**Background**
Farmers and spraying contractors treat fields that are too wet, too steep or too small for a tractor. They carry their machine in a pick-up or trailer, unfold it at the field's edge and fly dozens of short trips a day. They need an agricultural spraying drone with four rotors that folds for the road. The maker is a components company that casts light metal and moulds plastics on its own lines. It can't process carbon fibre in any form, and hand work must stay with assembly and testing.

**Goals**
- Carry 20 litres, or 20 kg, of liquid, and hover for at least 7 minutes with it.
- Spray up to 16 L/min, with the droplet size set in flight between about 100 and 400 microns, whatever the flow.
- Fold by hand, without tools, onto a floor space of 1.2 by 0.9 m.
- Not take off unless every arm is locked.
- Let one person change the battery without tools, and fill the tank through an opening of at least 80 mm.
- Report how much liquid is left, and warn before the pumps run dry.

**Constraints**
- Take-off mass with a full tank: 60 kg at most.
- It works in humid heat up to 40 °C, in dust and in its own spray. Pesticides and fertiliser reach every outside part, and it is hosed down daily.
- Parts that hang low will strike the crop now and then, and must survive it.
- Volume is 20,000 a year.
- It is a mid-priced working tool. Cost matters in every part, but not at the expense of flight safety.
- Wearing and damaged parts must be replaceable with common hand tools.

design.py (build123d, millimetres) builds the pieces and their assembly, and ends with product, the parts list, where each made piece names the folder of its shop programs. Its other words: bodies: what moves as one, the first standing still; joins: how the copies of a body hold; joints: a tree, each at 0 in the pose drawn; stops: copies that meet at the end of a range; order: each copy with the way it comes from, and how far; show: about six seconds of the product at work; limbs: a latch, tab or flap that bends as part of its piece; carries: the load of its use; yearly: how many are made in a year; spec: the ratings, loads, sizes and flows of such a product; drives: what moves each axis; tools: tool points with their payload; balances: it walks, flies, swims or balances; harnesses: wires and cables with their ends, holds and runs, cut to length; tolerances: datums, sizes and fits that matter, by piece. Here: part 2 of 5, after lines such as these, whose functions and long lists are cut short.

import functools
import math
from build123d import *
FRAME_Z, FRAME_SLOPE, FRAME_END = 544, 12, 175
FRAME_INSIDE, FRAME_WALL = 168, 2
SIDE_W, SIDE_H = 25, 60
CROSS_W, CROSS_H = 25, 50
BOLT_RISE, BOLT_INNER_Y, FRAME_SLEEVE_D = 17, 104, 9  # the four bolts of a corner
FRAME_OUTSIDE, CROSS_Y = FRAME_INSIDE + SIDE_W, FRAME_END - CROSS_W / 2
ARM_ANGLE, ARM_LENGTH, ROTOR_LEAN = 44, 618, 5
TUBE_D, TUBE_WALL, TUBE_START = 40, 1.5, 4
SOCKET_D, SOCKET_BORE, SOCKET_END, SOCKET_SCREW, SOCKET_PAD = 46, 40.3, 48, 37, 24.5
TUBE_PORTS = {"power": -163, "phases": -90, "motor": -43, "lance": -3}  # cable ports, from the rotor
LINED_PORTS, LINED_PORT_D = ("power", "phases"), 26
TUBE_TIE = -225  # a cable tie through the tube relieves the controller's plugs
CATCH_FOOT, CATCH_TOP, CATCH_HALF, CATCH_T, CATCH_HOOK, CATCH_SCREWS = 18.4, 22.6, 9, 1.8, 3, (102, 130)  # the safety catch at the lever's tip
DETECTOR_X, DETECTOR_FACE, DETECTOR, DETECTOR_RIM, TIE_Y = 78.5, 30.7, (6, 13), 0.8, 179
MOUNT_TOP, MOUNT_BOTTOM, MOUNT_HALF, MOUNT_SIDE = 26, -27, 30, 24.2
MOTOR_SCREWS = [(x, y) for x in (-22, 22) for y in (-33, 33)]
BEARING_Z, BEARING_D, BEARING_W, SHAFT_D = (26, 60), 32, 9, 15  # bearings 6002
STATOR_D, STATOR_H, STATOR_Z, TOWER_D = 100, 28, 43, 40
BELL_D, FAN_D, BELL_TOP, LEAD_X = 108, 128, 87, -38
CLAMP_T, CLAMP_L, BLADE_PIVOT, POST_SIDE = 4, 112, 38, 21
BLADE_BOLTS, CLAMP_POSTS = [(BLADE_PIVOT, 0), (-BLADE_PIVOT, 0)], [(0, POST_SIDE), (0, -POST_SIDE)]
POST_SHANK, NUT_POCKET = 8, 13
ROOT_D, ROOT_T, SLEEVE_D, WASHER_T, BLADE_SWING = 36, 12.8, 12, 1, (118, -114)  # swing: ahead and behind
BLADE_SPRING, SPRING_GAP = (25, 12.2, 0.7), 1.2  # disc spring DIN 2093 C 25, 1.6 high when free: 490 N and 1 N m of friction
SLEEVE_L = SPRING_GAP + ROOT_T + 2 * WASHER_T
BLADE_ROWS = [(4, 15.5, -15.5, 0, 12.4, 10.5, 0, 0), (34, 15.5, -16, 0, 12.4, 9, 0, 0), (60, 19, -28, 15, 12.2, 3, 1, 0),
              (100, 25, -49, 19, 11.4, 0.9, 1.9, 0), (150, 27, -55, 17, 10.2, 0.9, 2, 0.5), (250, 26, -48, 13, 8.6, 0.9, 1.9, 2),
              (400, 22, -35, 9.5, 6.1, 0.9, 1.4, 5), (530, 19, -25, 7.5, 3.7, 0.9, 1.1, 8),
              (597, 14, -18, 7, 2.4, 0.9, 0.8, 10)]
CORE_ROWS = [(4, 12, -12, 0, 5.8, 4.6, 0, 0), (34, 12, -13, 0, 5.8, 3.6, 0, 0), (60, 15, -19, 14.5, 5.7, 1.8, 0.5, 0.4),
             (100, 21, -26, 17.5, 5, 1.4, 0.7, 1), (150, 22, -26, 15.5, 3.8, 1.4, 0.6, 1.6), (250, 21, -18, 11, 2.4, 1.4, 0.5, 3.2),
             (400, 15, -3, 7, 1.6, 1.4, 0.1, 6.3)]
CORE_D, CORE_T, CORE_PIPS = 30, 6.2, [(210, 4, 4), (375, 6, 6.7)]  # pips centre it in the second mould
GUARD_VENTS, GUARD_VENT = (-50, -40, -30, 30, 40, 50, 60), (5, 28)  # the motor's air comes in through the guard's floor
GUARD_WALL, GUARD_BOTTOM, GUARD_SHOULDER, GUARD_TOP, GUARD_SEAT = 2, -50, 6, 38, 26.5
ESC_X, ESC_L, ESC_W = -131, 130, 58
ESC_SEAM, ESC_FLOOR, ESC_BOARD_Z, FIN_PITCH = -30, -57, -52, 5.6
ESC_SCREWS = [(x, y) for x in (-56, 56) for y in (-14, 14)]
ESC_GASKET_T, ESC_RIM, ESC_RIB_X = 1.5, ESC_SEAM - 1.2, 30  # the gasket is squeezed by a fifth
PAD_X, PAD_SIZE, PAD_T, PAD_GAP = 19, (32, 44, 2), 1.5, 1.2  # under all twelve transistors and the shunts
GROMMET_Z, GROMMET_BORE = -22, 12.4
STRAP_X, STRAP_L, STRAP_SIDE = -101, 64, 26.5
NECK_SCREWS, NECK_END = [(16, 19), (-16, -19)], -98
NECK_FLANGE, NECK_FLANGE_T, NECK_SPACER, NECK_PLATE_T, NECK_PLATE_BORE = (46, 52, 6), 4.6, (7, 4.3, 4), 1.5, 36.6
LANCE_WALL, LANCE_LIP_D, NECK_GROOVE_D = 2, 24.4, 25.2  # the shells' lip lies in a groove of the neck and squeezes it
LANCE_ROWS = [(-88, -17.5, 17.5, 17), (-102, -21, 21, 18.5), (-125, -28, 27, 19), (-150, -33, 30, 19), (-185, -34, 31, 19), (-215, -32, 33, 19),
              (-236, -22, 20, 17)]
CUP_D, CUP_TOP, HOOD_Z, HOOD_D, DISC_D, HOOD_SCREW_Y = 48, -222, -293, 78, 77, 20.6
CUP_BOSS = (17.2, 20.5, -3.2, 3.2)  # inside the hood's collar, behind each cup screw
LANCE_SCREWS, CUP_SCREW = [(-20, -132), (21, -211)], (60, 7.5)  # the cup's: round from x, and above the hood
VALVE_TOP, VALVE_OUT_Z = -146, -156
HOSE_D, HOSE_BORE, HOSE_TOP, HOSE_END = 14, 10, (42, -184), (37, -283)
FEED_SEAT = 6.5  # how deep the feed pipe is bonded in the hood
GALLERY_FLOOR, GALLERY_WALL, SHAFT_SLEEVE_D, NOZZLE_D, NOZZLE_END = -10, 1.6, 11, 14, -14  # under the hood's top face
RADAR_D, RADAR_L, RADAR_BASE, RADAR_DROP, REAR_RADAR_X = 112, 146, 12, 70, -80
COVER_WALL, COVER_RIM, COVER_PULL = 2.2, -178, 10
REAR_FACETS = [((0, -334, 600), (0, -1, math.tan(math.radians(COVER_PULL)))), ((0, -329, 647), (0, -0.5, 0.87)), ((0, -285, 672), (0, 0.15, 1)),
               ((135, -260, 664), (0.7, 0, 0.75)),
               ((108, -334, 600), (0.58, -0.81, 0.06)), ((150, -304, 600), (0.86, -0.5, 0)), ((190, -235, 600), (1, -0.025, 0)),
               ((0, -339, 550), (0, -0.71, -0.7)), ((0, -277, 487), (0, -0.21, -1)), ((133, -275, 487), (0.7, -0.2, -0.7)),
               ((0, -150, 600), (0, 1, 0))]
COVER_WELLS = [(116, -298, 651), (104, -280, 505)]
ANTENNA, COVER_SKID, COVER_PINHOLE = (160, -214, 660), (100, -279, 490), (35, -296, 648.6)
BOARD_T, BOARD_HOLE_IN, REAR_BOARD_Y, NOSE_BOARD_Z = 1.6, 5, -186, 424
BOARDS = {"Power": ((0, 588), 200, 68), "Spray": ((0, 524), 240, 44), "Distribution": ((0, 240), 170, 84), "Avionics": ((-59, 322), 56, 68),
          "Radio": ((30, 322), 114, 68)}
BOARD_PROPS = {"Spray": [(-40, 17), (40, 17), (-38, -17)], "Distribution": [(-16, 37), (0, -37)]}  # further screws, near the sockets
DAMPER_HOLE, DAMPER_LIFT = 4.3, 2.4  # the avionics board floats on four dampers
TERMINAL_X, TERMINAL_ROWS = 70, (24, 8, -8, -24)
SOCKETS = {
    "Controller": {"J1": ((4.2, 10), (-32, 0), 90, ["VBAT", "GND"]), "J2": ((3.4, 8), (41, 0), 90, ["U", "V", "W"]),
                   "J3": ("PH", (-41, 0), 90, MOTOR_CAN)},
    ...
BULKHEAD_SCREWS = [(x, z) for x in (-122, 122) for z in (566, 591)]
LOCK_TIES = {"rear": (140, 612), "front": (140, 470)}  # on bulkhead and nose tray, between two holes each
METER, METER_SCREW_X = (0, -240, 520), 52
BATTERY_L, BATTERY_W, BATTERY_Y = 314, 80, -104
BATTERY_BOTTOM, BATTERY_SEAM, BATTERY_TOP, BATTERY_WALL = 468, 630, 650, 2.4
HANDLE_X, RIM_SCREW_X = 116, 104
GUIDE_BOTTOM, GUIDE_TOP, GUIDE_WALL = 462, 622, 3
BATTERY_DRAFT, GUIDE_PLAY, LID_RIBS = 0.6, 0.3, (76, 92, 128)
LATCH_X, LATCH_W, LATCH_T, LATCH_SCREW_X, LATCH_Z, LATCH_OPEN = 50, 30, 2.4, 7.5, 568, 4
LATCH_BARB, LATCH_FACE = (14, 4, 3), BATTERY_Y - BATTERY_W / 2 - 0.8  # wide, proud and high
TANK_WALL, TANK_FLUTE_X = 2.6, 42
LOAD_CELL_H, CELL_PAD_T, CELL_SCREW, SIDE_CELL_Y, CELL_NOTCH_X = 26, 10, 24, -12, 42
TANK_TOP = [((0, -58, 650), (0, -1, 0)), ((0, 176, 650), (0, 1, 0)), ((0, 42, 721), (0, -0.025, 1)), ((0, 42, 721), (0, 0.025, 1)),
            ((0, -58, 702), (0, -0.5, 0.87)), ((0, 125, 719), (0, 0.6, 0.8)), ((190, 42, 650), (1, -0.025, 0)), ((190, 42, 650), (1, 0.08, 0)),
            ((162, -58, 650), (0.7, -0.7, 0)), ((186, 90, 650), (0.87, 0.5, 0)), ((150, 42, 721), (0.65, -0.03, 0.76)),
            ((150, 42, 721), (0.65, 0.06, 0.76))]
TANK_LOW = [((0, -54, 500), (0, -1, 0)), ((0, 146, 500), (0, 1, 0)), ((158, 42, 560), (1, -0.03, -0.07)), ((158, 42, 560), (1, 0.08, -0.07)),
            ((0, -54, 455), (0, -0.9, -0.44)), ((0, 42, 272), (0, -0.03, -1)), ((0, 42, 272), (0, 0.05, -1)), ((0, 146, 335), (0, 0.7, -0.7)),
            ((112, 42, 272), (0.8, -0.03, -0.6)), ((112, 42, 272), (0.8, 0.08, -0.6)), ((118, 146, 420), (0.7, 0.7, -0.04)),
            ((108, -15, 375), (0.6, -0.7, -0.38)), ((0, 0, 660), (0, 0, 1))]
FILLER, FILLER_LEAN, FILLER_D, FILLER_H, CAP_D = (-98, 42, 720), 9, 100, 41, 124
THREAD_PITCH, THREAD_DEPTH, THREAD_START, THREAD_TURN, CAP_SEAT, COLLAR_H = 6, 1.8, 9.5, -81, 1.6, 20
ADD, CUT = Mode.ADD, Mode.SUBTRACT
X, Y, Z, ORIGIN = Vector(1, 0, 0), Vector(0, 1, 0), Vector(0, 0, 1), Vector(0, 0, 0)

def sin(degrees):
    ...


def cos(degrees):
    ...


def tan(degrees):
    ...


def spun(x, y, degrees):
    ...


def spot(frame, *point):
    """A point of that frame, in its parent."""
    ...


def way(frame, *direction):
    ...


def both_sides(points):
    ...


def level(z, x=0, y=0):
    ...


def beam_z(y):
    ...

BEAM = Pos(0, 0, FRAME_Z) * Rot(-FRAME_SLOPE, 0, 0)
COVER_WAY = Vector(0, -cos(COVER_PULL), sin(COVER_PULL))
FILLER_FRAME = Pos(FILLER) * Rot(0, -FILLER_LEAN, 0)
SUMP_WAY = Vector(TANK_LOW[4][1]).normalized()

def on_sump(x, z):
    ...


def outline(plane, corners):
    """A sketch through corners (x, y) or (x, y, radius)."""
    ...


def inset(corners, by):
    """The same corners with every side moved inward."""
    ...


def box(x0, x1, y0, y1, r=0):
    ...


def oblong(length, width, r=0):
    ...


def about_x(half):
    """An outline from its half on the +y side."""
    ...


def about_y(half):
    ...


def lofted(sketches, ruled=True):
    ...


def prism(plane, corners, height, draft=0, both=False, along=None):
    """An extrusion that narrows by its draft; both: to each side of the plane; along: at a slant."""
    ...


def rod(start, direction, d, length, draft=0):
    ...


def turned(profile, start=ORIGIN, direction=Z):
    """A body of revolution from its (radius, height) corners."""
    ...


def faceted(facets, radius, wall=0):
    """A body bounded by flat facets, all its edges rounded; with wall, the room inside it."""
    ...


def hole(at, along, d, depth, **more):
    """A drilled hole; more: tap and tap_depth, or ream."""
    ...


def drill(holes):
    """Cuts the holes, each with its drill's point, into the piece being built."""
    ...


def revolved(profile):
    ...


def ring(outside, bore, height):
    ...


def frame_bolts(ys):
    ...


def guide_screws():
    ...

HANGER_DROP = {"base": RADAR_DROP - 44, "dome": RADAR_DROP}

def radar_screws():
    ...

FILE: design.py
def make_radar_dome(hung):
    with BuildPart() as dome:
        revolve(outline(Plane.XZ, [(0, RADAR_BASE), (RADAR_D / 2, RADAR_BASE), (RADAR_D / 2 - 2, RADAR_L, 6), (0, RADAR_L)]), Axis.Z)
        if hung:
            add(rod((0, 0, RADAR_L), -Z, 4, 10), mode=CUT)
    return dome.part


def make_radar_base(hung):
    with BuildPart() as base:
        revolve(outline(Plane.XZ, [(0, 0), (RADAR_D / 2, 0, 2), (RADAR_D / 2, RADAR_BASE), (0, RADAR_BASE)]), Axis.Z)
        if hung:
            add(turned([(0, 0), (0, -38), (31, -38, 6), (34, 0)]))
            add(rod((0, 18, -38), -Z, 16, 10))  # socket
            add(rod((0, RADAR_DROP - HANGER_DROP["base"], 0), Z, 4, 10), mode=CUT)
        else:
            add(rod(ORIGIN, -Z, 16, 8))  # socket
            add([rod((*p, 0), Z, 4, 11) for p in radar_screws()], mode=CUT)
    return base.part


# ---------------------------------------------------------------- arms: x outward from the rotor's axis, z along it

def arm_tube_holes(lean):
    r, up = TUBE_D / 2, way(Rot(-lean, 0, 0), Z)
    socket = [hole(X * (SOCKET_SCREW - ARM_LENGTH) + up * (side * r), up * -side, 4.2, 3) for side in (1, -1)]
    ports = [hole((TUBE_PORTS[name], 0, side * r), Z * -side, d, 8)
             for name, side, d in (*[(name, -1, LINED_PORT_D) for name in LINED_PORTS], ("motor", 1, 22), ("lance", -1, 24))]
    tie = [hole(X * TUBE_TIE + way(Rot(turn, 0, 0), -Z) * r, way(Rot(turn, 0, 0), Z), 3.3, 3) for turn in (-16, 16)]
    lock = Y * math.copysign(1, lean)
    catch = [hole(X * (x - ARM_LENGTH) + way(Rot(-lean, 0, 0), lock) * r, way(Rot(-lean, 0, 0), -lock), d, 3)
             for x, d in ((DETECTOR_X, DETECTOR[0] + 0.5), *[(x, 2.4) for x in CATCH_SCREWS])]
    return socket + ports + tie + catch + [hole((0, side * r, 0), Y * -side, 4.2, 3) for side in (1, -1)]  # the screws' ends pin both bonds


def make_arm_tube(lean):
    with BuildPart() as tube:
        with BuildSketch(Plane.YZ.offset(TUBE_START - ARM_LENGTH)):
            Circle(TUBE_D / 2)
            Circle(TUBE_D / 2 - TUBE_WALL, mode=CUT)
        extrude(amount=ARM_LENGTH - TUBE_START + MOUNT_HALF)
        drill(arm_tube_holes(lean))
    return tube.part


def motor_mount_section():
    with BuildSketch() as section:
        add(outline(Plane.XY, about_y([(24, MOUNT_BOTTOM, 1), (24, MOUNT_BOTTOM + 4.5, 1), (11, MOUNT_BOTTOM + 4.5, 1.5), (MOUNT_SIDE, -9, 14),
                                       (MOUNT_SIDE, MOUNT_TOP - 4, 2.5), (40, MOUNT_TOP - 4, 1), (40, MOUNT_TOP, 1)])))
        Circle(SOCKET_BORE / 2 - 0.4, mode=CUT)
        for side in (1, -1):
            add(outline(Plane.XY, [(side * 21.7, 10.3, 1.5), (side * 21.7, 22.5, 1.5), (side * 9.5, 22.5, 1.5)][::side]), mode=CUT)
    return section.sketch


MOUNT_HOLES = [*[hole((*p, MOUNT_TOP), -Z, 6.4, 5) for p in MOTOR_SCREWS], hole((0, 0, MOUNT_TOP), -Z, 25, 12),
               hole((TUBE_PORTS["lance"], 0, MOUNT_BOTTOM), Z, 24, 12),
               *[hole((0, side * MOUNT_SIDE, 0), Y * -side, 3.3, 8, tap=4, tap_depth=6) for side in (1, -1)],
               *[hole((*p, MOUNT_BOTTOM), Z, 3.3, 7.5, tap=4, tap_depth=6) for p in NECK_SCREWS]]


def make_motor_mount():
    with BuildPart() as mount:
        extrude(Plane.YZ * motor_mount_section(), amount=MOUNT_HALF, both=True)
        add(rod((-MOUNT_HALF, 0, 0), X, SOCKET_BORE, 2 * MOUNT_HALF), mode=CUT)  # bored like the arm root's socket
        drill(MOUNT_HOLES)
    return mount.part


@functools.cache
def guard_body(wall=0):
    plan = about_x([(90.5, 0), (89.5, 26, 16), (36, 59, 60), (-28, 59, 45), (-62.4, 31, 14), (-63.4, 0)])
    neck = about_x([(53.4, 0), (52.7, 22, 50), (22, 53, 50), (-22, 53, 50), (-52.7, 22, 50), (-53.4, 0)])
    rows = [(GUARD_BOTTOM - 4, inset(plan, 1.5 + wall)), (GUARD_SHOULDER - 0.4 * wall, inset(plan, wall)),
            (GUARD_TOP - 4 - 0.4 * wall, inset(neck, wall)), (GUARD_TOP + wall, inset(neck, wall + 0.2))]
    floor = [(-80, GUARD_BOTTOM + wall), (20, GUARD_BOTTOM + wall, 120 - wall), (110, GUARD_BOTTOM + 20 + wall), (110, 60), (-80, 60)]
    return (lofted([outline(level(z), corners) for z, corners in rows]) & prism(Plane.XZ, floor, 70, 1.5, both=True)).solid()


def guard_vents():
    half, length = GUARD_VENT[0] / 2, GUARD_VENT[1]
    return [prism(level(GUARD_BOTTOM - 2, x), about_y([(half + 0.4, -1), (half - 0.1, length, 2)]), 18) for x in GUARD_VENTS]


def make_motor_guard():
    """The half on the +y side; a deep well takes its screw to the mount."""
    with BuildPart() as guard:
        add(guard_body())
        add(guard_body(GUARD_WALL), mode=CUT)
        split(bisect_by=Plane.XZ, keep=Keep.BOTTOM)
        add(rod((0, MOUNT_SIDE, 0), Y, 13, 40, -1) & guard_body(GUARD_WALL / 2))
        add(turned([(0, 22), (2.2, 22), (2.2, GUARD_SEAT), (4.5, GUARD_SEAT), (5.2, 65), (0, 65)], direction=Y), mode=CUT)
        add(rod((-70, 0, 0), X, TUBE_D + 0.3, 20), mode=CUT)
        add(rod((0, 0, GUARD_BOTTOM - 2), Z, 38, 10), mode=CUT)  # for a lance; a drain on the front arms
        add(guard_vents(), mode=CUT)
    return guard.part


MOTOR_BASE_HOLES = [hole((*p, MOUNT_TOP), Z, 5, 16, tap=6, tap_depth=14) for p in MOTOR_SCREWS]
BEARING_SEAT, BEARING_SHOULDER, TOWER_TOP = BEARING_D - 0.01, BEARING_Z[1] + BEARING_W, STATOR_Z + STATOR_H


def make_motor_base(raw=False):
    """A vented dish with the bearing tower"""
    low = MOUNT_TOP
    with BuildPart() as base:
        revolve(outline(Plane.XZ, [(15.7, low), (50, low), (49.7, low + 12), (47.5, low + 12), (47, low + 3, 1), (22.3, low + 3, 1), (22, STATOR_Z),
                                   (20.7, STATOR_Z), (20.3, TOWER_TOP),
                                   (13.9, TOWER_TOP), (14, BEARING_SHOULDER), (15.2, BEARING_SHOULDER)]), Axis.Z)
        add([rod((*p, low), Z, 12, 12, 2) for p in MOTOR_SCREWS])
        add([rod((*p, low), Z, 4.4, 12, 1.5) for p in MOTOR_SCREWS], mode=CUT)
        add(prism(level(low, LEAD_X), oblong(13, 22, 5), 3.5, 3), mode=CUT)
        add([rod((*spun(38, 0, a), low), Z, 14, 3.5, 3) for a in (-28, 0, 28, 148, 212)], mode=CUT)  # vents beside the mount
        if not raw:
            add(turned([(0, low), (BEARING_SEAT / 2 + 0.4, low), (BEARING_SEAT / 2, low + 0.4), (BEARING_SEAT / 2, BEARING_SHOULDER),
                        (0, BEARING_SHOULDER)]), mode=CUT)  # seat for 6002, K7
            add(turned([(TOWER_D / 2, STATOR_Z), (22, STATOR_Z), (22, TOWER_TOP), (TOWER_D / 2 - 0.5, TOWER_TOP),
                        (TOWER_D / 2, TOWER_TOP - 0.5)]), mode=CUT)
            drill(MOTOR_BASE_HOLES)
    return base.part


def make_stator():
    with BuildPart() as stator:
        with BuildSketch(level(STATOR_Z)):
            Circle(STATOR_D / 2)
            Circle(TOWER_D / 2 + 0.02, mode=CUT)
            with PolarLocations(28, 8):
                Circle(4.5, mode=CUT)
            with PolarLocations(42, 24, 7.5):  # air passes between the coils
                Rectangle(11, 1.4, mode=CUT)
        extrude(amount=STATOR_H)
        with BuildSketch(level(STATOR_Z - 3.5)):  # coils
            with PolarLocations(41.5, 24):
                Rectangle(12, 8)
        extrude(amount=STATOR_H + 7)
    return stator.part


BELL_SPIGOT_D, BELL_SPIGOT_Z, BELL_RIM, BELL_STOCK, HUB_END = 103.96, (71.5, 76), 80, 0.3, BEARING_SHOULDER + 0.5
HUB_SEAT_D, BELL_PRESS = 17, 0.025  # 85 MPa of hoop stress in the hub; torque goes from magnets to propeller, not through the shaft
BELL_HOLES = [*[hole((*p, BELL_TOP), -Z, 5, 16, tap=6, tap_depth=14) for p in CLAMP_POSTS],
              *[hole((*spun(51.5, 0, a), 84), -Z, 3, 1.5) for a in range(45, 360, 90)]]  # these are deepened to balance the rotor


def make_magnet_ring():
    top = BELL_SPIGOT_Z[1]
    return revolved([(52, 40), (BELL_D / 2, 40, 0.5), (BELL_D / 2, top), (52, top), (52, TOWER_TOP), (50.5, TOWER_TOP), (50.5, STATOR_Z),
                     (52, STATOR_Z)])


def make_motor_bell(raw=False):
    """The rotor's lid stands on twelve feet in the magnet ring. Between them its fan draws the air up through the stator and out under the rim."""
    (low, seat), top, bore, spigot = BELL_SPIGOT_Z, BELL_TOP + BELL_STOCK, (HUB_SEAT_D - BELL_PRESS) / 2, BELL_SPIGOT_D / 2
    with BuildPart() as bell:
        revolve(outline(Plane.XZ, [(8.2, HUB_END), (12.8, HUB_END), (13.3, 82.8, 1), (46, 82.6), (52, 81.6, 18), (FAN_D / 2 - 0.1, 77.5),
                                   (FAN_D / 2, BELL_RIM), (52, 83.8, 20), (46, 85), (27, 85.5), (26, top), (7.9, top)]), Axis.Z)
        for x, y in CLAMP_POSTS:
            add(rod((x, y, 75.5), Z, 12.4, 9, -2))
            add(rod((x, y, 75.5), Z, 4.4, 12, 1.5), mode=CUT)
        for x, y in BLADE_BOLTS:  # pockets for the blade bolts' nuts, which clock the propeller
            add(rod((x, y, top), -Z, NUT_POCKET + 5, 4, -3))
            add(rod((x, y, top), -Z, NUT_POCKET, 6, -2), mode=CUT)
        fan = turned([(49.4, low), (spigot + 0.3, low), (spigot + 0.5, seat - BELL_STOCK), (59, seat - BELL_STOCK), (63, 77.4), (63.1, 79), (52, 82.6),
                      (49, 83)])
        with PolarLocations(0, 24):
            add(prism(level(83), box(48, 64, -1.3, 1.3), -12, 2) & fan)
        with PolarLocations(0, 12, 15):
            add(prism(level(83), box(48, 54.6, -4, 4), -12, 2) & fan)
        if not raw:
            add(turned([(0, 60), (bore, 60), (bore, BELL_TOP - 0.4), (bore + 0.4, BELL_TOP), (50, BELL_TOP), (50, top), (0, top)]), mode=CUT)
            add(turned([(spigot - 0.5, low), (spigot, low + 0.5), (spigot, seat), (FAN_D / 2, seat), (FAN_D / 2, low)]), mode=CUT)
            drill(BELL_HOLES)
    return bell.part


JOURNAL_D = SHAFT_D + 0.01  # k5 for 6002
SHAFT_END, SHAFT_HEAD_D, SHAFT_TOP, SHAFT_WASHER = BEARING_Z[0] + 0.5, 20.95, BELL_TOP + 3, (18, 6.4, 1.6)
SHAFT_HOLE = hole((0, 0, SHAFT_END), Z, 5, 18, tap=6, tap_depth=15)


def make_motor_shaft():
    """Its head holds the bell down. The journal passes the hub freely, and an end screw clamps the inner rings against the shoulder."""
    r, seat = JOURNAL_D / 2, HUB_SEAT_D / 2
    with BuildPart() as shaft:
        revolve(outline(Plane.XZ, [(0, SHAFT_END), (r - 0.6, SHAFT_END), (r, SHAFT_END + 0.6), (r, BEARING_SHOULDER), (seat - 0.3, BEARING_SHOULDER),
                                   (seat, BEARING_SHOULDER + 0.3), (seat, BELL_TOP), (SHAFT_HEAD_D / 2, BELL_TOP), (SHAFT_HEAD_D / 2, SHAFT_TOP),
                                   (0, SHAFT_TOP)]), Axis.Z)
        drill([SHAFT_HOLE])
    return shaft.part


SPACERS, SPACER_L = {"Inner": (18, 1.2), "Outer": (BEARING_D - 0.1, 1.45)}, BEARING_Z[1] - BEARING_Z[0] - BEARING_W


def make_bearing_spacer(rings):
    d, wall = SPACERS[rings]
    return ring(d, d - 2 * wall, SPACER_L)


CLAMP_CORNERS = about_x([(CLAMP_L / 2, 15, 14), (0, 33.5, 40), (-CLAMP_L / 2, 15, 14)])
CLAMP_HOLES = [(0, 0, SHAFT_HEAD_D + 0.15), *[(*p, 6.2) for p in BLADE_BOLTS], *[(*p, POST_SHANK) for p in CLAMP_POSTS]]


def make_clamp_plate():
    with BuildPart() as plate:
        extrude(outline(Plane.XY, CLAMP_CORNERS), amount=CLAMP_T)
        add([rod((x, y, 0), Z, d, CLAMP_T) for x, y, d in CLAMP_HOLES], mode=CUT)
    return plate.part


def make_clamp_post():
    shank, end = POST_SHANK / 2 + 0.02, SLEEVE_L + CLAMP_T - 0.2
    return revolved([(3.1, 0), (SLEEVE_D / 2, 0), (SLEEVE_D / 2, SLEEVE_L), (shank, SLEEVE_L), (shank, end, 0.3), (3.1, end)])


def make_blade_spring():
    outside, bore, thick = BLADE_SPRING
    return revolved([(bore / 2, 0), (outside / 2, SPRING_GAP - thick), (outside / 2, SPRING_GAP), (bore / 2, thick)])


def blade_rows(rows):
    """Rows at even steps, each the mean over its stretch of the span."""
    def row_at(x):
        a, b = next(pair for pair in zip(rows, rows[1:]) if x <= pair[1][0] or pair[1] == rows[-1])
        return [p + (q - p) * (x - a[0]) / (b[0] - a[0]) for p, q in zip(a, b)]
    start, span = rows[0][0], rows[-1][0] - rows[0][0]
    return [[sum(column) / 5 for column in zip(*(row_at(start + span * k / 24 + d) for d in (-20, -10, 0, 10, 20)))] for k in range(25)]


def aerofoil(row, side):
    """Points of a blade section from the leading edge: side 1 its back, -1 its face, 0 its camber line. It is thickest at a quarter chord."""
    x, lead, trail, pitch, thick, edge, camber, rise = row
    points = []
    for s in (0, 0.04, 0.14, 0.3, 0.5, 0.75, 1):
        y = lead + (trail - lead) * s
        half = edge / 2 + (thick - edge) * 1.54 * math.sqrt(s) * (1 - s) ** 1.5
        points.append(Vector(x, y, rise + y * tan(pitch) + 4 * camber * s * (1 - s) + side * half))
    return points


def blade_section(row):
    back, face, steps = aerofoil(row, 1), aerofoil(row, -1), [0, 0.07, 0.18, 0.33, 0.52, 0.76, 1]
    nose, tail = (Edge.make_three_point_arc(back[k], (back[k] + face[k]) / 2 + Y * (crown * (back[k] - face[k]).Z), face[k])
                  for k, crown in ((0, 0.16), (-1, -0.16)))
    return Wire([Edge.make_spline(back, parameters=steps), tail, Edge.make_spline(face, parameters=steps), nose])


def blade_blank(rows, eye_d, eye_t):
    """Turns anticlockwise, seen from above."""
    r, h = eye_d / 2, eye_t / 2
    with BuildPart() as blank:
        add(Solid.make_loft([blade_section(row) for row in blade_rows(rows)]))
        add(turned([(0, -h), (r - 0.08, -h, 0.8), (r, 0), (r - 0.08, h, 0.8), (0, h)]).rotate(Axis.Z, 90)
            & prism(Plane.XY, box(0.15 - r, 20, -20, 20), 8, 0.6, both=True))
    return blank.part


def blade_bore():
    h, r = ROOT_T / 2, SLEEVE_D / 2 + 0.1
    return turned([(0, -h), (r + 0.08, -h), (r, 0), (r + 0.08, h), (0, h)]).rotate(Axis.Z, 180)


def core_pips():
    return [turned([(0, -7), (0.9, -7), (1.8, 0), (0.9, 7), (0, 7)], at) for at in CORE_PIPS]


@functools.cache
def make_blade_core():
    outside = blade_blank(BLADE_ROWS, ROOT_D, ROOT_T)
    with BuildPart() as core:
        add(blade_blank(CORE_ROWS, CORE_D, CORE_T))
        add(blade_bore(), mode=CUT)
        for pip in core_pips():
            add(pip & outside)
    return core.part


@functools.cache
def make_blade():
    """Fused with its core, it is solid: in warm, wet nylon it is free of flutter beyond the motor's 3080 rpm."""
    with BuildPart() as blade:
        add(blade_blank(BLADE_ROWS, ROOT_D, ROOT_T))
        for room in (blade_bore(), blade_blank(CORE_ROWS, CORE_D, CORE_T), *core_pips()):
            add(room, mode=CUT)
    return blade.part


# ---------------------------------------------------------------- speed controller

def esc_screws():
    return [(ESC_X + x, y) for x, y in ESC_SCREWS]


def make_esc_housing():
    """A finned tub; the board lies on four bosses and, through a pad, on the floor's plinth."""
    seam, depth = level(ESC_RIM, ESC_X), ESC_FLOOR - ESC_RIM
    with BuildPart() as housing:
        add(prism(seam, oblong(ESC_L, ESC_W, 6), depth, 1.5))
        add([rod((ESC_X + x, side * (ESC_W / 2 - 2), ESC_RIM), -Z, 7, -depth, 1.5) for x in (-ESC_RIB_X, ESC_RIB_X) for side in (1, -1)])
        add(prism(seam, oblong(ESC_L - 3.6, ESC_W - 3.6, 4.2), depth + 2, 1.5), mode=CUT)
        add(prism(level(ESC_BOARD_Z - PAD_GAP, ESC_X + PAD_X), inset(oblong(*PAD_SIZE), -0.5), ESC_FLOOR + 1 - ESC_BOARD_Z + PAD_GAP, -5))
        with Locations((ESC_X, 0, 0)), GridLocations(FIN_PITCH, 0, 17, 1):
            add(prism(level(ESC_FLOOR + 0.5), oblong(2.2, ESC_W - 2), -5, 3))
        for x, y in esc_screws():
            add(rod((x, y, ESC_FLOOR + 1), Z, 7.6, ESC_BOARD_Z - ESC_FLOOR - 1, 3))
            add(rod((x, y, ESC_BOARD_Z), -Z, 3.5, 8, 1), mode=CUT)
    return housing.part


def make_thermal_pad():
    with BuildPart() as pad:
        extrude(outline(Plane.XY, oblong(*PAD_SIZE)), amount=PAD_T)
    return pad.part


def make_esc_gasket():
    """It lies on the tub's rim, and its skirt locates it inside the wall"""
    rim = oblong(ESC_L, ESC_W, 6)
    with BuildPart() as gasket:
        add(prism(Plane.XY, rim, -ESC_GASKET_T))
        add(prism(Plane.XY, inset(rim, 1.85), -4, 1.5))
        add(prism(Plane.XY, inset(rim, 3.4), -4, -1.5), mode=CUT)
    return gasket.part


def make_port_grommet():
    """It shuts a collar of the tray round the leads; sealant fills the gaps between them"""
    r, bore = LINED_PORT_D / 2 - 1, GROMMET_BORE / 2
    return revolved([(bore, -1.5), (r + 1.5, -1.5), (r + 1.5, 0), (r, 0), (r - 0.1, 7.2), (r - 0.7, 8), (r - 1.8, 8), (r - 2.2, 1.5), (bore + 0.1, 1.5)])


def esc_tray_body(wall=0):
    rows = [(ESC_SEAM - wall, ESC_L, ESC_W), (-26 - 0.4 * wall, ESC_L - 0.3, ESC_W - 0.3), (-19 - 0.4 * wall, ESC_L - 2, 47),
            (-5.5 * wall - 0.4, ESC_L - 2.8, 46.2)]
    shell = lofted([outline(level(z, ESC_X), inset(oblong(length, width, 6), wall)) for z, length, width in rows])
    return shell - rod((-220, 0, 0), X, TUBE_D + 2 * wall, 200)


def make_esc_tray():
    """The controller's lid, a saddle under the tube. Two collars line the tube's cable ports, and keep it from turning."""
    board_top = ESC_BOARD_Z + BOARD_T
    with BuildPart() as tray:
        add(esc_tray_body())
        for side in (1, -1):
            add(prism(level(-27, STRAP_X, side * (STRAP_SIDE - 1.6)), oblong(7.4, 8, 2.5), 26.6, 0.6))
        add(esc_tray_body(2), mode=CUT)
        for x, y in esc_screws():
            add(rod((x, y, board_top), Z, 6, 42, -0.6) - rod((-220, 0, 0), X, TUBE_D + 2, 200))
            add([rod((x, y, board_top), Z, 2.4, 11, 0.6), rod((x, y, board_top + 13), Z, 3, 32, -0.6)], mode=CUT)
        add([rod((STRAP_X, side * (STRAP_SIDE - 0.5), 0), -Z, 2.4, 22, 0.55) for side in (1, -1)], mode=CUT)
        for name in LINED_PORTS:
            add((rod((TUBE_PORTS[name], 0, -22), Z, LINED_PORT_D - 0.2, 12, 0.6) & rod((-220, 0, 0), X, TUBE_D + 2, 200)) - rod((-220, 0, 0), X,
                    TUBE_D - 2 * TUBE_WALL - 0.6, 200))
            add(rod((TUBE_PORTS[name], 0, -26), Z, LINED_PORT_D - 2.4, 17, 0.6), mode=CUT)
    return tray.part


def make_esc_strap():
    half = STRAP_L / 2
    with BuildPart() as strap:
        add(turned([(0, -half), (19, -half), (22.2, 1 - half), (22.2, half - 1), (19, half), (0, half)], (STRAP_X, 0, 0), X))
        add(prism(level(0, STRAP_X), oblong(12, 2 * STRAP_SIDE + 7, 4), 3, 2))
        split(bisect_by=Plane.XY, keep=Keep.TOP)
        add(rod((-220, 0, 0), X, TUBE_D, 200), mode=CUT)
        add([rod((STRAP_X, side * (STRAP_SIDE - 0.5), 0), Z, 3.3, 3, 1) for side in (1, -1)], mode=CUT)
    return strap.part


# ---------------------------------------------------------------- lance

def neck_bore():
    return turned([(0, MOUNT_BOTTOM), (14, MOUNT_BOTTOM), (13.4, -66), (10.4, -72), (10, NECK_END), (0, NECK_END)])


def make_lance_neck():
    """Rubber: it gives when the lance strikes the crop. Its square-shouldered bead is caught between the shells."""
    top, under, groove = LANCE_ROWS[0][0], LANCE_ROWS[0][0] - LANCE_WALL, NECK_GROOVE_D / 2
    with BuildPart() as neck:
        add(turned([(0, MOUNT_BOTTOM), (18, MOUNT_BOTTOM), (17.5, -68, 2), (14.4, -74, 2), (14.4, top), (groove, top, 0.5), (groove, under, 0.5),
                    (15, under), (15.5, under - 3), (15.5, NECK_END, 1), (0, NECK_END)]))
        add(prism(level(MOUNT_BOTTOM), oblong(*NECK_FLANGE), -NECK_FLANGE_T))  # squeezed down to its spacers
        add(neck_bore(), mode=CUT)
        add([rod((*p, MOUNT_BOTTOM), -Z, NECK_SPACER[0], NECK_FLANGE_T) for p in NECK_SCREWS], mode=CUT)
    return neck.part


NECK_PLATE_HOLES = [(0, 0, NECK_PLATE_BORE), *[(*p, 4.4) for p in NECK_SCREWS]]


def make_neck_plate():
    with BuildPart() as plate:
        extrude(outline(Plane.XY, oblong(*NECK_FLANGE)), amount=NECK_PLATE_T)
        add([rod((x, y, 0), Z, d, NECK_PLATE_T) for x, y, d in NECK_PLATE_HOLES], mode=CUT)
    return plate.part


@functools.cache
def lance_body(wall=0):
    rows = [(z + (wall if z == LANCE_ROWS[-1][0] else -wall if z == LANCE_ROWS[0][0] else 0), *rest) for z, *rest in LANCE_ROWS]
    grip = lofted([outline(level(z), box(x0 + wall, x1 - wall, wall - half, half - wall, half - wall - 0.5)) for z, x0, x1, half in rows],
                  ruled=False)
    r = CUP_D / 2 - wall
    return (grip + turned([(0, HOOD_Z - wall), (r, HOOD_Z - wall), (r, CUP_TOP - 0.5 * wall, 5 - wall), (12, CUP_TOP + 10 - 1.3 * wall),
                           (0, CUP_TOP + 10 - 1.3 * wall)]).rotate(Axis.Z, -90)).solid()


def cup_screw(side, r=CUP_D / 2):
    """A place on the screw that ties a shell's cup to the hood's collar, and the way in."""
    out = Vector(spun(1, 0, side * CUP_SCREW[0]))
    return out * r + Z * (HOOD_Z + CUP_SCREW[1]), -out


LANCE_HOLES = [hole((0, HOOD_SCREW_Y, HOOD_Z), Z, 2.3, 12), hole(*cup_screw(1), 3.2, 3)]


def make_lance_shell(screwed, raw=False):
    """The half on the +y side; screwed: it takes the heads, else the threads."""
    with BuildPart() as shell:
        add(lance_body())
        add(lance_body(LANCE_WALL), mode=CUT)
        split(bisect_by=Plane.XZ, keep=Keep.BOTTOM)
        for x, z in LANCE_SCREWS:
            add(rod((x, 0, z), Y, 9.4 if screwed else 6.4, 25, -1) & lance_body(1))
            add(turned([(0, 0), (1.6, 0), (1.6, 3), (3, 3), (3.4, 25), (0, 25)], (x, 0, z), Y) if screwed else rod((x, 0, z), Y, 2.3, 12,
                    0.3), mode=CUT)
        add(rod((0, 0, -92), Z, LANCE_LIP_D, 6), mode=CUT)
        add(rod((20, 0, VALVE_OUT_Z), X, 12.1, 20), mode=CUT)
        add(prism(Plane.XZ.offset(1 - CUP_D / 2), box(-3, 3, HOOD_Z, HOOD_Z + 11), 5.6, 0.6))
        if not raw:
            drill(LANCE_HOLES)
    return shell.part


def make_spray_valve():
    """Normally closed solenoid valve: a push-in inlet on top, and an outlet elbow with its union nut."""
    x, z = HOSE_TOP
    with BuildPart() as valve:
        add(prism(level(VALVE_TOP), box(-14, 16, -16.9, 16.9, 9), -58))
        add(rod((10, 0, VALVE_OUT_Z), X, 12, x - 10))
        add(turned([(0, z - 9), (HOSE_BORE / 2, z - 9), (HOSE_BORE / 2, z), (8, z, 1), (8, z + 14, 1), (6.6, z + 14), (6.6, VALVE_OUT_Z + 9, 4),
                    (0, VALVE_OUT_Z + 9)], (x, 0, 0)))
        add(rod((4, 0, VALVE_TOP), Z, 15, 5))
        add([rod((4, 0, VALVE_TOP + 5), -Z, 7, 19), rod((4, 0, VALVE_OUT_Z), X, 6.5, x - 4),
             rod((x, 0, z - 9), Z, 7, VALVE_OUT_Z - z + 13)], mode=CUT)
    return valve.part


ELBOW_WAY = Vector(sin(35), 0, cos(35))


def make_green_hose():
    top, end = Vector(HOSE_TOP[0], 0, HOSE_TOP[1]), Vector(HOSE_END[0], 0, HOSE_END[1])
    with BuildPart() as hose:
        with BuildLine() as path:
            FilletPolyline(top, top - Z * 18, end + ELBOW_WAY * 28, end, radius=40)
        with BuildSketch(level(top.Z, top.X)):
            Circle(HOSE_D / 2)
            Circle(HOSE_BORE / 2 - 0.2, mode=CUT)  # stretched over its spigots
        sweep(path=path.wire())
    return hose.part

def make_ear_clamp():
    with BuildPart() as clamp:
        with BuildSketch():
            Circle(HOSE_D / 2 + 0.3)
            add(outline(Plane.XY, box(0, HOSE_D / 2 + 2.6, -2, 2, 0.8)))
            Circle(HOSE_D / 2 - 0.2, mode=CUT)
        extrude(amount=5)
    return clamp.part


def feed_spigot():
    """Foot and length of the hood's slanted hose spigot."""
    length = (HOSE_END[1] - HOOD_Z + 1) / ELBOW_WAY.Z
    return Vector(HOSE_END[0], 0, HOSE_END[1]) - ELBOW_WAY * length, length + 9


def hood_holes():
    foot, length = feed_spigot()
    return [hole(foot + ELBOW_WAY * 5, -ELBOW_WAY, HOSE_BORE + 0.1, FEED_SEAT + 10),
            *[hole(*cup_screw(side, CUP_D / 2 - 2), 2.3, 5) for side in (1, -1)]]


def make_feed_pipe():
    return ring(HOSE_BORE, HOSE_BORE - 2, feed_spigot()[1] + FEED_SEAT)


ATOMIZER_SCREWS = [(0, 14.2), (0, -14.2)]
GALLERY = box(-11, 38, -11, 11, 10.5)


def make_atomizer_hood(raw=False):
    """Under it a gallery leads from the feed pipe to a sleeve round the shaft."""
    r, z, sleeve = HOOD_D / 2, HOOD_Z, SHAFT_SLEEVE_D / 2
    with BuildPart() as hood:
        add(prism(level(z + GALLERY_FLOOR), GALLERY, -2 - GALLERY_FLOOR, -0.6))
        add(prism(level(z + GALLERY_FLOOR), inset(GALLERY, GALLERY_WALL), -2 - GALLERY_FLOOR, 0.6), mode=CUT)
        revolve(outline(Plane.XZ, [(4.1, z + NOZZLE_END), (sleeve, z + NOZZLE_END), (sleeve + 0.15, z - 3), (r - 2.2, z - 3), (r - 2, z + GALLERY_FLOOR),
                                   (r, z + GALLERY_FLOOR), (r - 0.3, z, 1.5), (21.95, z), (21.75, z + 12, 0.5), (19.3, z + 12), (19.1, z), (3.9, z)]), Axis.Z)
        add(rod((28.5, 0, z - 2), -Z, 17, 3, 3))  # the feed pipe's boss
        add([prism(level(z - 1), box(*CUP_BOSS), 12.8, 0.6).rotate(Axis.Z, side * CUP_SCREW[0]) for side in (1, -1)])
        add(prism(level(z), oblong(6.6, 50), 13, -1), mode=CUT)
        add([rod((*p, z - 3), Z, 3.3, 3) for p in ATOMIZER_SCREWS + [(0, HOOD_SCREW_Y), (0, -HOOD_SCREW_Y)]], mode=CUT)
        if not raw:
            drill(hood_holes())
    return hood.part


def make_feed_cover():
    """Welded under the gallery. The liquid leaves by the ring between its nozzle and the sleeve, evenly onto the disc's hub"""
    floor = HOOD_Z + GALLERY_FLOOR
    with BuildPart() as cover:
        add(prism(level(floor), GALLERY, -GALLERY_WALL, 1))
        add(rod((0, 0, floor), -Z, NOZZLE_D + 2 * GALLERY_WALL, GALLERY_FLOOR - NOZZLE_END, 1))
        add(rod((0, 0, floor), -Z, NOZZLE_D, GALLERY_FLOOR - NOZZLE_END, 1), mode=CUT)
    return cover.part


def make_atomizer_motor():
    with BuildPart() as motor:
        revolve(outline(Plane.XZ, [(3.55, 0), (17, 0, 1), (17, 46, 3), (0, 46), (0, 40), (3.55, 40)]), Axis.Z)
        add([rod((*p, 0), Z, 3, 7) for p in ATOMIZER_SCREWS], mode=CUT)
    return motor.part


DISC_HUB, SPINDLE_END = (-15, -20), -25  # under the hood's top face


def make_atomizer_shaft():
    with BuildPart() as shaft:
        revolve(outline(Plane.XZ, [(0, SPINDLE_END), (2.5, SPINDLE_END), (2.5, DISC_HUB[0]), (3.5, DISC_HUB[0]), (3.5, 39.9), (0, 39.9)]), Axis.Z)
        add(prism(level(DISC_HUB[0]), box(2, 4, -3, 3), -14), mode=CUT)  # the driving flat
    return shaft.part


def make_atomizer_disc():
    """A dish with radial vanes and a D-shaped bore."""
    (top, low), r = DISC_HUB, DISC_D / 2
    with BuildPart() as disc:
        revolve(outline(Plane.XZ, [(0, low), (r - 3, low), (r, low + 3), (r - 0.1, low + 5), (r - 1.2, low + 5), (r - 4, low + 2), (5.2, low + 2),
                                   (5, top), (0, top)]), Axis.Z)
        with PolarLocations(0, 18):
            add(prism(level(low + 1.5), box(11, r - 2.5, -0.7, 0.7), 3, 2))
        add(rod((0, 0, low), Z, 5.1, 10) - prism(level(low), box(2.05, 4, -3, 3), 10), mode=CUT)
    return disc.part


# ---------------------------------------------------------------- rear compartment

@functools.cache
def rear_cover_body(wall=0):
    """Faceted shell with its saddle, the ears over the locks, the antennas' plinths and two skids underneath."""
    saddle = [(-140, 625), (-312, 651, 12), (-336, 590), (-380, 590), (-380, 730), (-140, 730)]
    steps = [(-82, 1), (-62, 0), (62, 0), (82, 1)]
    notch = lofted([outline(Plane.YZ.offset(x + math.copysign(0.5 * wall, x)), [(y - 22 * out, z + 28 * out, r) for y, z, r in inset(saddle, -wall)])
                    for x, out in steps])
    body = faceted(REAR_FACETS, 10, wall) - notch
    x, y, z = ANTENNA
    ear = prism(Plane(Vector(160, -308, 600) - COVER_WAY * wall, x_dir=X, z_dir=COVER_WAY), inset(box(-28, 26.5, -23, 23, 7), wall), -92, -1.2)
    plinth = prism(level(z - wall, x, y), inset([(-22, -22, 21), (22, -22, 21), (23.5, 50), (-23.5, 50)], wall), wall - 42, -3)
    skid = prism(Plane(Vector(COVER_SKID) - COVER_WAY * wall, x_dir=X, z_dir=COVER_WAY), inset(about_y([(15, -7, 3), (24, 9)]), wall), -110, -1.9)
    return body.fuse(*[part for right in (ear, plinth, skid) for part in (right, right.mirror(Plane.YZ))]).solid()


def rear_cover_windows():
    """Open to the rim: for the corners' necks, the legs and the hoses."""
    neck = prism(Plane.YZ.offset(174), [(-170, 540.5), (-170, 634), (-245, 630, 4), (-245, 555, 3)], 120)
    leg = prism(Plane.XZ.offset(170), [(140, 380), (300, 380), (300, 531), (140, 531, 4)], 90, 1)
    return [neck, leg, neck.mirror(Plane.YZ), leg.mirror(Plane.YZ), prism(level(400), about_y([(70, -170), (66, -252, 10)]), 85)]


def make_rear_cover(raw=False):
    with BuildPart() as cover:
        add(rear_cover_body())
        add(rear_cover_body(COVER_WALL), mode=CUT)
        for well in both_sides(COVER_WELLS):
            add(rod(well, COVER_WAY, 12, 40, -1.5) & rear_cover_body(COVER_WALL / 2))
            add(turned([(0, -1), (1.6, -1), (1.6, 2), (4, 2), (5, 42), (0, 42)], well, COVER_WAY), mode=CUT)
        split(bisect_by=Plane.XZ.offset(-COVER_RIM), keep=Keep.TOP)
        add(rear_cover_windows(), mode=CUT)
        if not raw:
            drill(COVER_HOLES)
    return cover.part


COVER_HOLES = [*[hole(p, -Z, 12.2, 4) for p in both_sides([ANTENNA])], hole(COVER_PINHOLE, -Z, 3, 0.5)]


def make_satellite_antenna():
    return revolved([(0, -11), (6, -11), (6, 0), (19.5, 0), (18.5, 34, 3), (0, 34)])


def board_screws(name):
    (a, b), length, width = BOARDS[name]
    return [(a + i * (length / 2 - BOARD_HOLE_IN), b + j * (width / 2 - BOARD_HOLE_IN)) for i in (-1, 1) for j in (-1, 1)] + [(a + x, b + y)
            for x, y in BOARD_PROPS.get(name, [])]


def board_outline(name):
    """Length, width and screw holes, about the board's middle."""
    if name == "Controller":
        return ESC_L - 8, ESC_W - 7, ESC_SCREWS
    (a, b), length, width = BOARDS[name]
    return length, width, [(x - a, y - b) for x, y in board_screws(name)]


def board_hole(name):
    return DAMPER_HOLE if name == "Avionics" else 3.2


def wire_holes(name):
    """Place and size of the plated holes for heavy leads."""
    return [(Vector(at) + spun((k - (len(nets) - 1) / 2) * kind[1], 0, turn), kind[0])
            for kind, at, turn, nets in SOCKETS[name].values() if not isinstance(kind, str) for k in range(len(nets))]


def make_board(name):
    length, width, holes = board_outline(name)
    with BuildPart() as board:
        with BuildSketch():
            RectangleRounded(length, width, 3)
            with Locations(*holes):
                Circle(board_hole(name) / 2, mode=CUT)
            for at, d in wire_holes(name):
                with Locations(at):
                    Circle(d / 2, mode=CUT)
        extrude(amount=BOARD_T)
    return board.part


METER_SCREWS = [(side * METER_SCREW_X, 492) for side in (1, -1)]


def bulkhead_bosses():
    return board_screws("Power") + board_screws("Spray") + METER_SCREWS


def tie_holes(end, y):
    return [hole((x, y, z + rise), Y, 3.3, 5) for x, z in both_sides([LOCK_TIES[end]]) for rise in (-4, 4)]


def bulkhead_holes():
    pilots = [hole((x, REAR_BOARD_Y, z), Y, 2.3, 12) for x, z in bulkhead_bosses()]
    return pilots + [hole((x, COVER_RIM, z), Y, 4.5, 4) for x, z in BULKHEAD_SCREWS] + tie_holes("rear", COVER_RIM)


def bulkhead_cores():
    """What is cored out from the front: the posts and the bosses."""
    posts = [turned([(0, -140), (5.8, -140), (2.4, -10), (0, -10)], well, COVER_WAY) for well in both_sides(COVER_WELLS)]
    return posts + [rod((x, 1 - FRAME_END, z), -Y, 7.5, 5.5, 15) + rod((x, REAR_BOARD_Y + 7, z - 0.5), COVER_WAY, 1.4, 5, 1)
                    for x, z in bulkhead_bosses()]


def make_bulkhead(raw=False):
    """Carries the power and spray boards and the flowmeter, and shuts the rear cover's mouth against spills from the tank"""
    plate = about_y([(40, 498, 4), (42, 482, 3), (76, 482, 4), (81, 462, 3), (143, 462, 5), (143, 571, 2), (166, 571, 2), (166, 615, 2),
                     (185, 615, 2), (185, 660, 3), (136, 660, 2), (132, 656, 2), (82, 656, 4), (62, 630, 4)])
    with BuildPart() as bulkhead:
        add(prism(Plane.XZ.offset(FRAME_END), plate, -COVER_RIM - FRAME_END, 2, along=COVER_WAY))
        window = about_y([(31.5, CONNECTOR_Z - 0.8), (31.5, CONNECTOR_Z + 4.4), (18.5, CONNECTOR_Z + 4.4), (18.5, CONNECTOR_Z + 14.4)])
        add(prism(Plane.XZ.offset(FRAME_END), window, -COVER_RIM - FRAME_END, -2, along=COVER_WAY), mode=CUT)
        for well in both_sides(COVER_WELLS):
            add(turned([(0, -135), (8, -135), (4.4, -8), (3.4, 0), (1.15, 0), (1.1, -8), (0, -8)], well, COVER_WAY))
        add([rod((x, REAR_BOARD_Y, z), Y, 6.5, 9, -15) for x, z in bulkhead_bosses()])
        split(bisect_by=Plane.XZ.offset(FRAME_END), keep=Keep.TOP)
        add(bulkhead_cores(), mode=CUT)
        if not raw:
            drill(bulkhead_holes())
    return bulkhead.part


CONNECTOR_Z = beam_z(-CROSS_Y) + CROSS_H / 2
DATA_PIN, DATA_PINS = (1.5, 10), (-CROSS_Y - 3, 3 - CROSS_Y)  # the pack reports charge, current and cell temperatures on the system bus


def make_battery_connector():
    with BuildPart() as connector:
        add(prism(level(CONNECTOR_Z), box(-31, 31, REAR_BOARD_Y, -152, 2), 4))
        add(prism(level(CONNECTOR_Z), box(-18, 18, REAR_BOARD_Y, -152, 2), 14))
        with Locations((-9, -CROSS_Y, CONNECTOR_Z + 22), (9, -CROSS_Y, CONNECTOR_Z + 22)):
            Box(3, 14, 18)
        add([rod((0, y, CONNECTOR_Z + 14), Z, *DATA_PIN) for y in DATA_PINS])
        add([rod((at.X, REAR_BOARD_Y, BOARDS["Power"][0][1] + at.Y), -Y, d - 0.2, BOARD_T + 2) for at, d in wire_holes("Power")])  # solder pins
        add([rod((x, -CROSS_Y, CONNECTOR_Z), Z, 4.5, 4) for x in (-CELL_SCREW, CELL_SCREW)], mode=CUT)
    return connector.part


COMB_X, COMB_T, COMB_H = (TERMINAL_X - 9, TERMINAL_X + 17), 2, 14


def make_terminal_comb():
    """A barrier strip under two screws of the power board: its walls part the plus and minus lugs, and keep them from turning"""
    (back, front), pitch, (x, y) = COMB_X, TERMINAL_ROWS[0] - TERMINAL_ROWS[1], max(board_outline("Power")[2])
    half = 2 * pitch + COMB_T / 2
    with BuildPart() as comb:
        add(prism(Plane.XY, box(back, front, -half, half), COMB_H, 0.7))
        add([prism(level(0, 0, row), box(back + COMB_T, front + 1, (COMB_T - pitch) / 2, (pitch - COMB_T) / 2), COMB_H, -0.7)
             for row in TERMINAL_ROWS], mode=CUT)
        ear = [(front - 1, half - 0.2), (front - 1, half - COMB_T + 0.2), (x - 1, y - 3.4, 3), (x + 3.8, y - 3.4, 3), (x + 3.8, half - 0.2, 2)]
        for side in (1, -1):
            add(prism(Plane.XY, [(u, side * v, *r) for u, v, *r in ear], COMB_T, 1))
            add(rod((x, side * y, 0), Z, 3.2, COMB_T), mode=CUT)
    return comb.part


def make_flowmeter():
    """Two channels, in from below and out to the sides"""
    x, y, z = METER
    with BuildPart() as meter:
        add(prism(level(z - 16, x, y), oblong(76, 28, 5), 40))
        for side, (screw_x, screw_z) in zip((1, -1), METER_SCREWS):
            add(prism(Plane.XZ.offset(-REAR_BOARD_Y), box(*sorted((side * 32, screw_x + side * 6)), screw_z - 6, screw_z + 6, 2), 2))
            add(prism(Plane.YZ.offset(side * 35), [(REAR_BOARD_Y, screw_z - 4), (REAR_BOARD_Y, screw_z + 4), (y + 10, screw_z + 4), (y + 10, z),
                                                   (y, z), (y, screw_z - 4)], 2, both=True))
            add([rod((side * 20, y, z - 16), -Z, 16, 6), rod((side * 38, y, z + 12), X * side, 16, 6)])
            add([rod((side * 20, y, z - 22), Z, 8, 39), rod((side * 20, y, z + 12), X * side, 7.5, 24)], mode=CUT)
    return meter.part


# ---------------------------------------------------------------- battery

def battery_guide_plane():
    return Plane.YZ.offset(FRAME_INSIDE)


def make_battery_guide():
    """The right-hand slide: a channel with a flared mouth and a ledge for the pack to stand on. Cheeks and rails follow the case's draft."""
    def inward(z):
        return (BATTERY_SEAM - z) * tan(BATTERY_DRAFT)

    half, floor, mouth = BATTERY_W / 2, BATTERY_BOTTOM + 0.2, GUIDE_TOP - 8
    plane, end = battery_guide_plane().shift_origin((FRAME_INSIDE, BATTERY_Y, 0)), BATTERY_L / 2 + GUIDE_PLAY
    rail = [(end - inward(floor - 1), floor - 1), (end - inward(mouth), mouth), (end + 3, GUIDE_TOP), (FRAME_INSIDE, GUIDE_TOP), (FRAME_INSIDE, floor - 1)]
    with BuildPart() as guide:
        add(prism(plane, about_y([(half + 3.6 - inward(floor), GUIDE_BOTTOM + 2.3, 4), (half + 3.6, GUIDE_TOP, 1)]), -24, 1))
        add(prism(plane.offset(-GUIDE_WALL), about_y([(half - inward(floor), floor, 0.5), (half - inward(mouth), mouth), (half + 2.4, mouth + 16)]), -22,
                  -1), mode=CUT)
        for y in (-24, 24):
            add(prism(plane.offset(-2), box(y - 1.2, y + 1.2, floor - 1, GUIDE_TOP - 3), -12, 1) & prism(Plane.XZ, rail, 200))
        add([rod((FRAME_INSIDE, y, z), -X, 15, GUIDE_WALL, -1) for y, z in frame_bolts([-BOLT_INNER_Y])], mode=CUT)  # the frame's nuts bear on metal
        add([rod((FRAME_INSIDE, y, z), -X, 4.4, GUIDE_WALL) for y, z in guide_screws()], mode=CUT)
    return guide.part


LATCH_BACK, LATCH_KNEE = CROSS_W / 2 - CROSS_Y, BATTERY_SEAM + 10
LATCH_SCREWS = [(LATCH_X + side * LATCH_SCREW_X, LATCH_Z) for side in (1, -1)]
LATCH_LINE = [(LATCH_FACE, LATCH_Z - 7), (LATCH_FACE, LATCH_KNEE), (LATCH_FACE - 9, LATCH_KNEE + 18)]


def make_battery_latch():
    """A leaf on the cross tube. The lid's barb rides down its thumb tab and drops into its window; 14 N on the tab frees it"""
    (wide, _, high), half, face = LATCH_BARB, LATCH_W / 2, Plane.XZ.offset(-LATCH_FACE).shift_origin((LATCH_X, LATCH_FACE, 0))
    with BuildPart() as latch:
        add(prism(Plane.YZ.offset(LATCH_X), LATCH_LINE + [(y - LATCH_T, z) for y, z in LATCH_LINE[::-1]], half, both=True))
        add(prism(face, box(-half - 1, half + 1, LATCH_Z - 7, LATCH_Z + 7), LATCH_FACE - LATCH_BACK, 1))
        add(prism(face, box(-half, half, LATCH_LINE[0][1], LATCH_LINE[-1][1], 3), 14, 1), mode=Mode.INTERSECT)
        add(prism(face, box(-wide / 2 - 1, wide / 2 + 1, BATTERY_SEAM - 2, BATTERY_SEAM + high + 0.5, 0.8), LATCH_T, -1), mode=CUT)
        for x, z in LATCH_SCREWS:
            add([rod((x, LATCH_BACK, z), Y, 4.4, LATCH_T), rod((x, LATCH_BACK + LATCH_T, z), Y, 9, 4, -1)], mode=CUT)
    return latch.part


def battery_plan(wall=0):
    return inset(oblong(BATTERY_L, BATTERY_W, 8), wall)


def make_battery_case(raw=False):
    seam, depth = level(BATTERY_SEAM, 0, BATTERY_Y), BATTERY_BOTTOM - BATTERY_SEAM
    with BuildPart() as case:
        add(prism(seam, battery_plan(), depth, BATTERY_DRAFT))
        add(prism(seam, battery_plan(BATTERY_WALL), depth + BATTERY_WALL, BATTERY_DRAFT), mode=CUT)
        if not raw:
            drill(battery_holes(3.2))
    return case.part


def battery_holes(d):
    """Four screws through the case's rim into the lid's skirt."""
    return [hole((x, BATTERY_Y + side * BATTERY_W / 2, BATTERY_SEAM - 6), Y * -side, d, 11) for x in (-RIM_SCREW_X, RIM_SCREW_X) for side in (1, -1)]


def battery_lid_room(wall):
    top = BATTERY_TOP - wall
    return [prism(level(BATTERY_SEAM - 12, 0, BATTERY_Y), battery_plan(2 + wall), top - BATTERY_SEAM + 12, 1),
            prism(level(BATTERY_SEAM - 12), box(wall - 30, 30 - wall, wall - FRAME_END, -130, 3), top - BATTERY_SEAM + 10, 1)]


def make_battery_lid(raw=False):
    """With the hood over the pack's socket, the latch's barb, seats for the handle, and ribs on its sides and grips."""
    with BuildPart() as lid:
        add(lofted([outline(level(z, 0, BATTERY_Y), battery_plan(by))
                    for z, by in ((BATTERY_SEAM, 0), (BATTERY_SEAM + 3, 0.1), (BATTERY_SEAM + 5, 1.8), (BATTERY_TOP - 1, 2.2), (BATTERY_TOP, 3.2))]))
        add(prism(level(BATTERY_SEAM, 0, BATTERY_Y), battery_plan(BATTERY_WALL + 0.05), -11, 0.8))
        add(prism(level(BATTERY_SEAM), box(-30, 30, -FRAME_END, -130, 5), BATTERY_TOP - BATTERY_SEAM - 2, 1))
        with Locations(*[(side * x, BATTERY_Y + 22, 0) for side in (1, -1) for x in range(70, 111, 8)]):
            add(prism(level(BATTERY_TOP - 0.5), oblong(2, 22), 2.5, 3))
        add([prism(level(BATTERY_SEAM + 2, side * x, BATTERY_Y), oblong(2, BATTERY_W - 0.6), 16, 1) for x in LID_RIBS for side in (1, -1)])
        add([prism(level(BATTERY_TOP - 3, x), box(-1, 1, 3 - FRAME_END, -135), 2.6, 2) for x in (-9, 9)])
        wide, proud, high = LATCH_BARB
        add(prism(level(BATTERY_SEAM, LATCH_X, BATTERY_Y - BATTERY_W / 2), box(-wide / 2, wide / 2, -proud, 2, 1), high, 1))
        add(battery_lid_room(BATTERY_WALL), mode=CUT)
        with Locations((0, BATTERY_Y)), GridLocations(2 * RIM_SCREW_X, BATTERY_W - 13, 2, 2):
            add(prism(level(BATTERY_TOP - 2), oblong(5.6, 6.4), BATTERY_SEAM - BATTERY_TOP - 8, 0.6))
        for side in (1, -1):
            add(rod((side * HANDLE_X, HANDLE_Y, BATTERY_TOP - 1), -Z, 9, 12, 1))
            add(rod((side * HANDLE_X, HANDLE_Y, BATTERY_TOP), -Z, 3.35, 11.5, 0.3), mode=CUT)
        add(rod((0, BATTERY_Y + 18, BATTERY_TOP - 3), Z, 14.6, 3, 1), mode=CUT)  # power button
        if not raw:
            drill(battery_holes(2.3))
    return lid.part


HANDLE_Y, HANDLE_T, HANDLE_W = BATTERY_Y - 22, 4, 20
HANDLE_HOLES = [hole((side * HANDLE_X, HANDLE_T, 0), -Y, 4.5, HANDLE_T + 1) for side in (1, -1)]


def make_battery_handle(raw=False):
    end, foot, rise = HANDLE_X + 9, HANDLE_X - 9, 42
    with BuildPart() as handle:
        add(prism(Plane.XY, about_y([(0, rise, 200), (foot, 0, 8), (end, 0, 1), (end, HANDLE_T, 1), (foot + 0.8, HANDLE_T, 4),
                                     (0, rise + HANDLE_T + 0.3, 204)]), HANDLE_W / 2, 0.6, both=True))
        if not raw:
            drill(HANDLE_HOLES)
    return handle.part


def make_cell_module():
    """Fourteen pouch cells under their management board, with its button and a socket that floats 1 mm each way"""
    floor = BATTERY_BOTTOM + BATTERY_WALL
    with BuildPart() as module:
        add(prism(level(floor, 0, BATTERY_Y), oblong(296, 68), 140))
        with Locations((0, BATTERY_Y, floor + 69)), GridLocations(150, 10.2, 2, 7):
            Box(148, 9.8, 134)
        add(prism(level(floor + 140, 0, BATTERY_Y), oblong(190, 60, 3), 32))
        add(rod((0, BATTERY_Y + 18, floor + 172), Z, 14, BATTERY_TOP - floor - 171.5))
        add(prism(level(BATTERY_SEAM + 1), box(-22, 22, -170, -120), 11))
        add(prism(level(CONNECTOR_Z + 15.5), box(-18, 18, -171.5, -153), 19))
        with Locations((-9, -CROSS_Y, CONNECTOR_Z + 22), (9, -CROSS_Y, CONNECTOR_Z + 22)):
            Box(3, 16, 21, mode=CUT)
        add([rod((0, y, CONNECTOR_Z + 14), Z, DATA_PIN[0], DATA_PIN[1] + 1.5) for y in DATA_PINS], mode=CUT)
    return module.part


# ---------------------------------------------------------------- tank and pumps

FRONT_LEDGE = beam_z(CROSS_Y) + CROSS_H / 2 + CELL_PAD_T + LOAD_CELL_H


@functools.cache
def tank_body(neck=FILLER_H - COLLAR_H, wall=0):
    ledges = [(spot(BEAM, 0, 0, SIDE_H / 2 + LOAD_CELL_H), tuple(way(BEAM, -Z))), ((0, 0, FRONT_LEDGE), (0, 0, -1))]
    groove = faceted([((0, -46, 0), (0, 1, 0)), ((40, -46, 0), (0.8, 0.6, 0)), ((0, -120, 0), (0, -1, 0)), ((0, 0, 800), (0, 0, 1)),
                      ((0, 0, 380), (0, 0, -1))], 6)
    recess = faceted([((0, 0, 714), (0, 0.025, -1)), ((38, 0, 714), (0.8, 0.03, -0.6)), ((0, 10, 714), (0, 0.8, -0.6)), ((0, -120, 0), (0, -1, 0)),
                      ((0, 0, 730), (0, 0, 1))], 6, -wall)
    flutes = [rod(on_sump(x, 250) + SUMP_WAY * 9, on_sump(0, 500) - on_sump(0, 250), 30, 260) for x in (-TANK_FLUTE_X, TANK_FLUTE_X)]
    top, low = faceted(TANK_TOP + ledges, 12), faceted(TANK_LOW, 14)
    body = top.fuse(low).solid()
    body = body.fillet(3, new_edges(top, low, combined=body)) - groove - flutes
    body = body.fuse(FILLER_FRAME * turned([(0, -14), (FILLER_D / 2 + 15, -14), (FILLER_D / 2, 11), (FILLER_D / 2, neck), (0, neck)])).solid()
    return ((body.offset_3d(None, -wall, kind=Kind.ARC) if wall else body) - recess).solid()
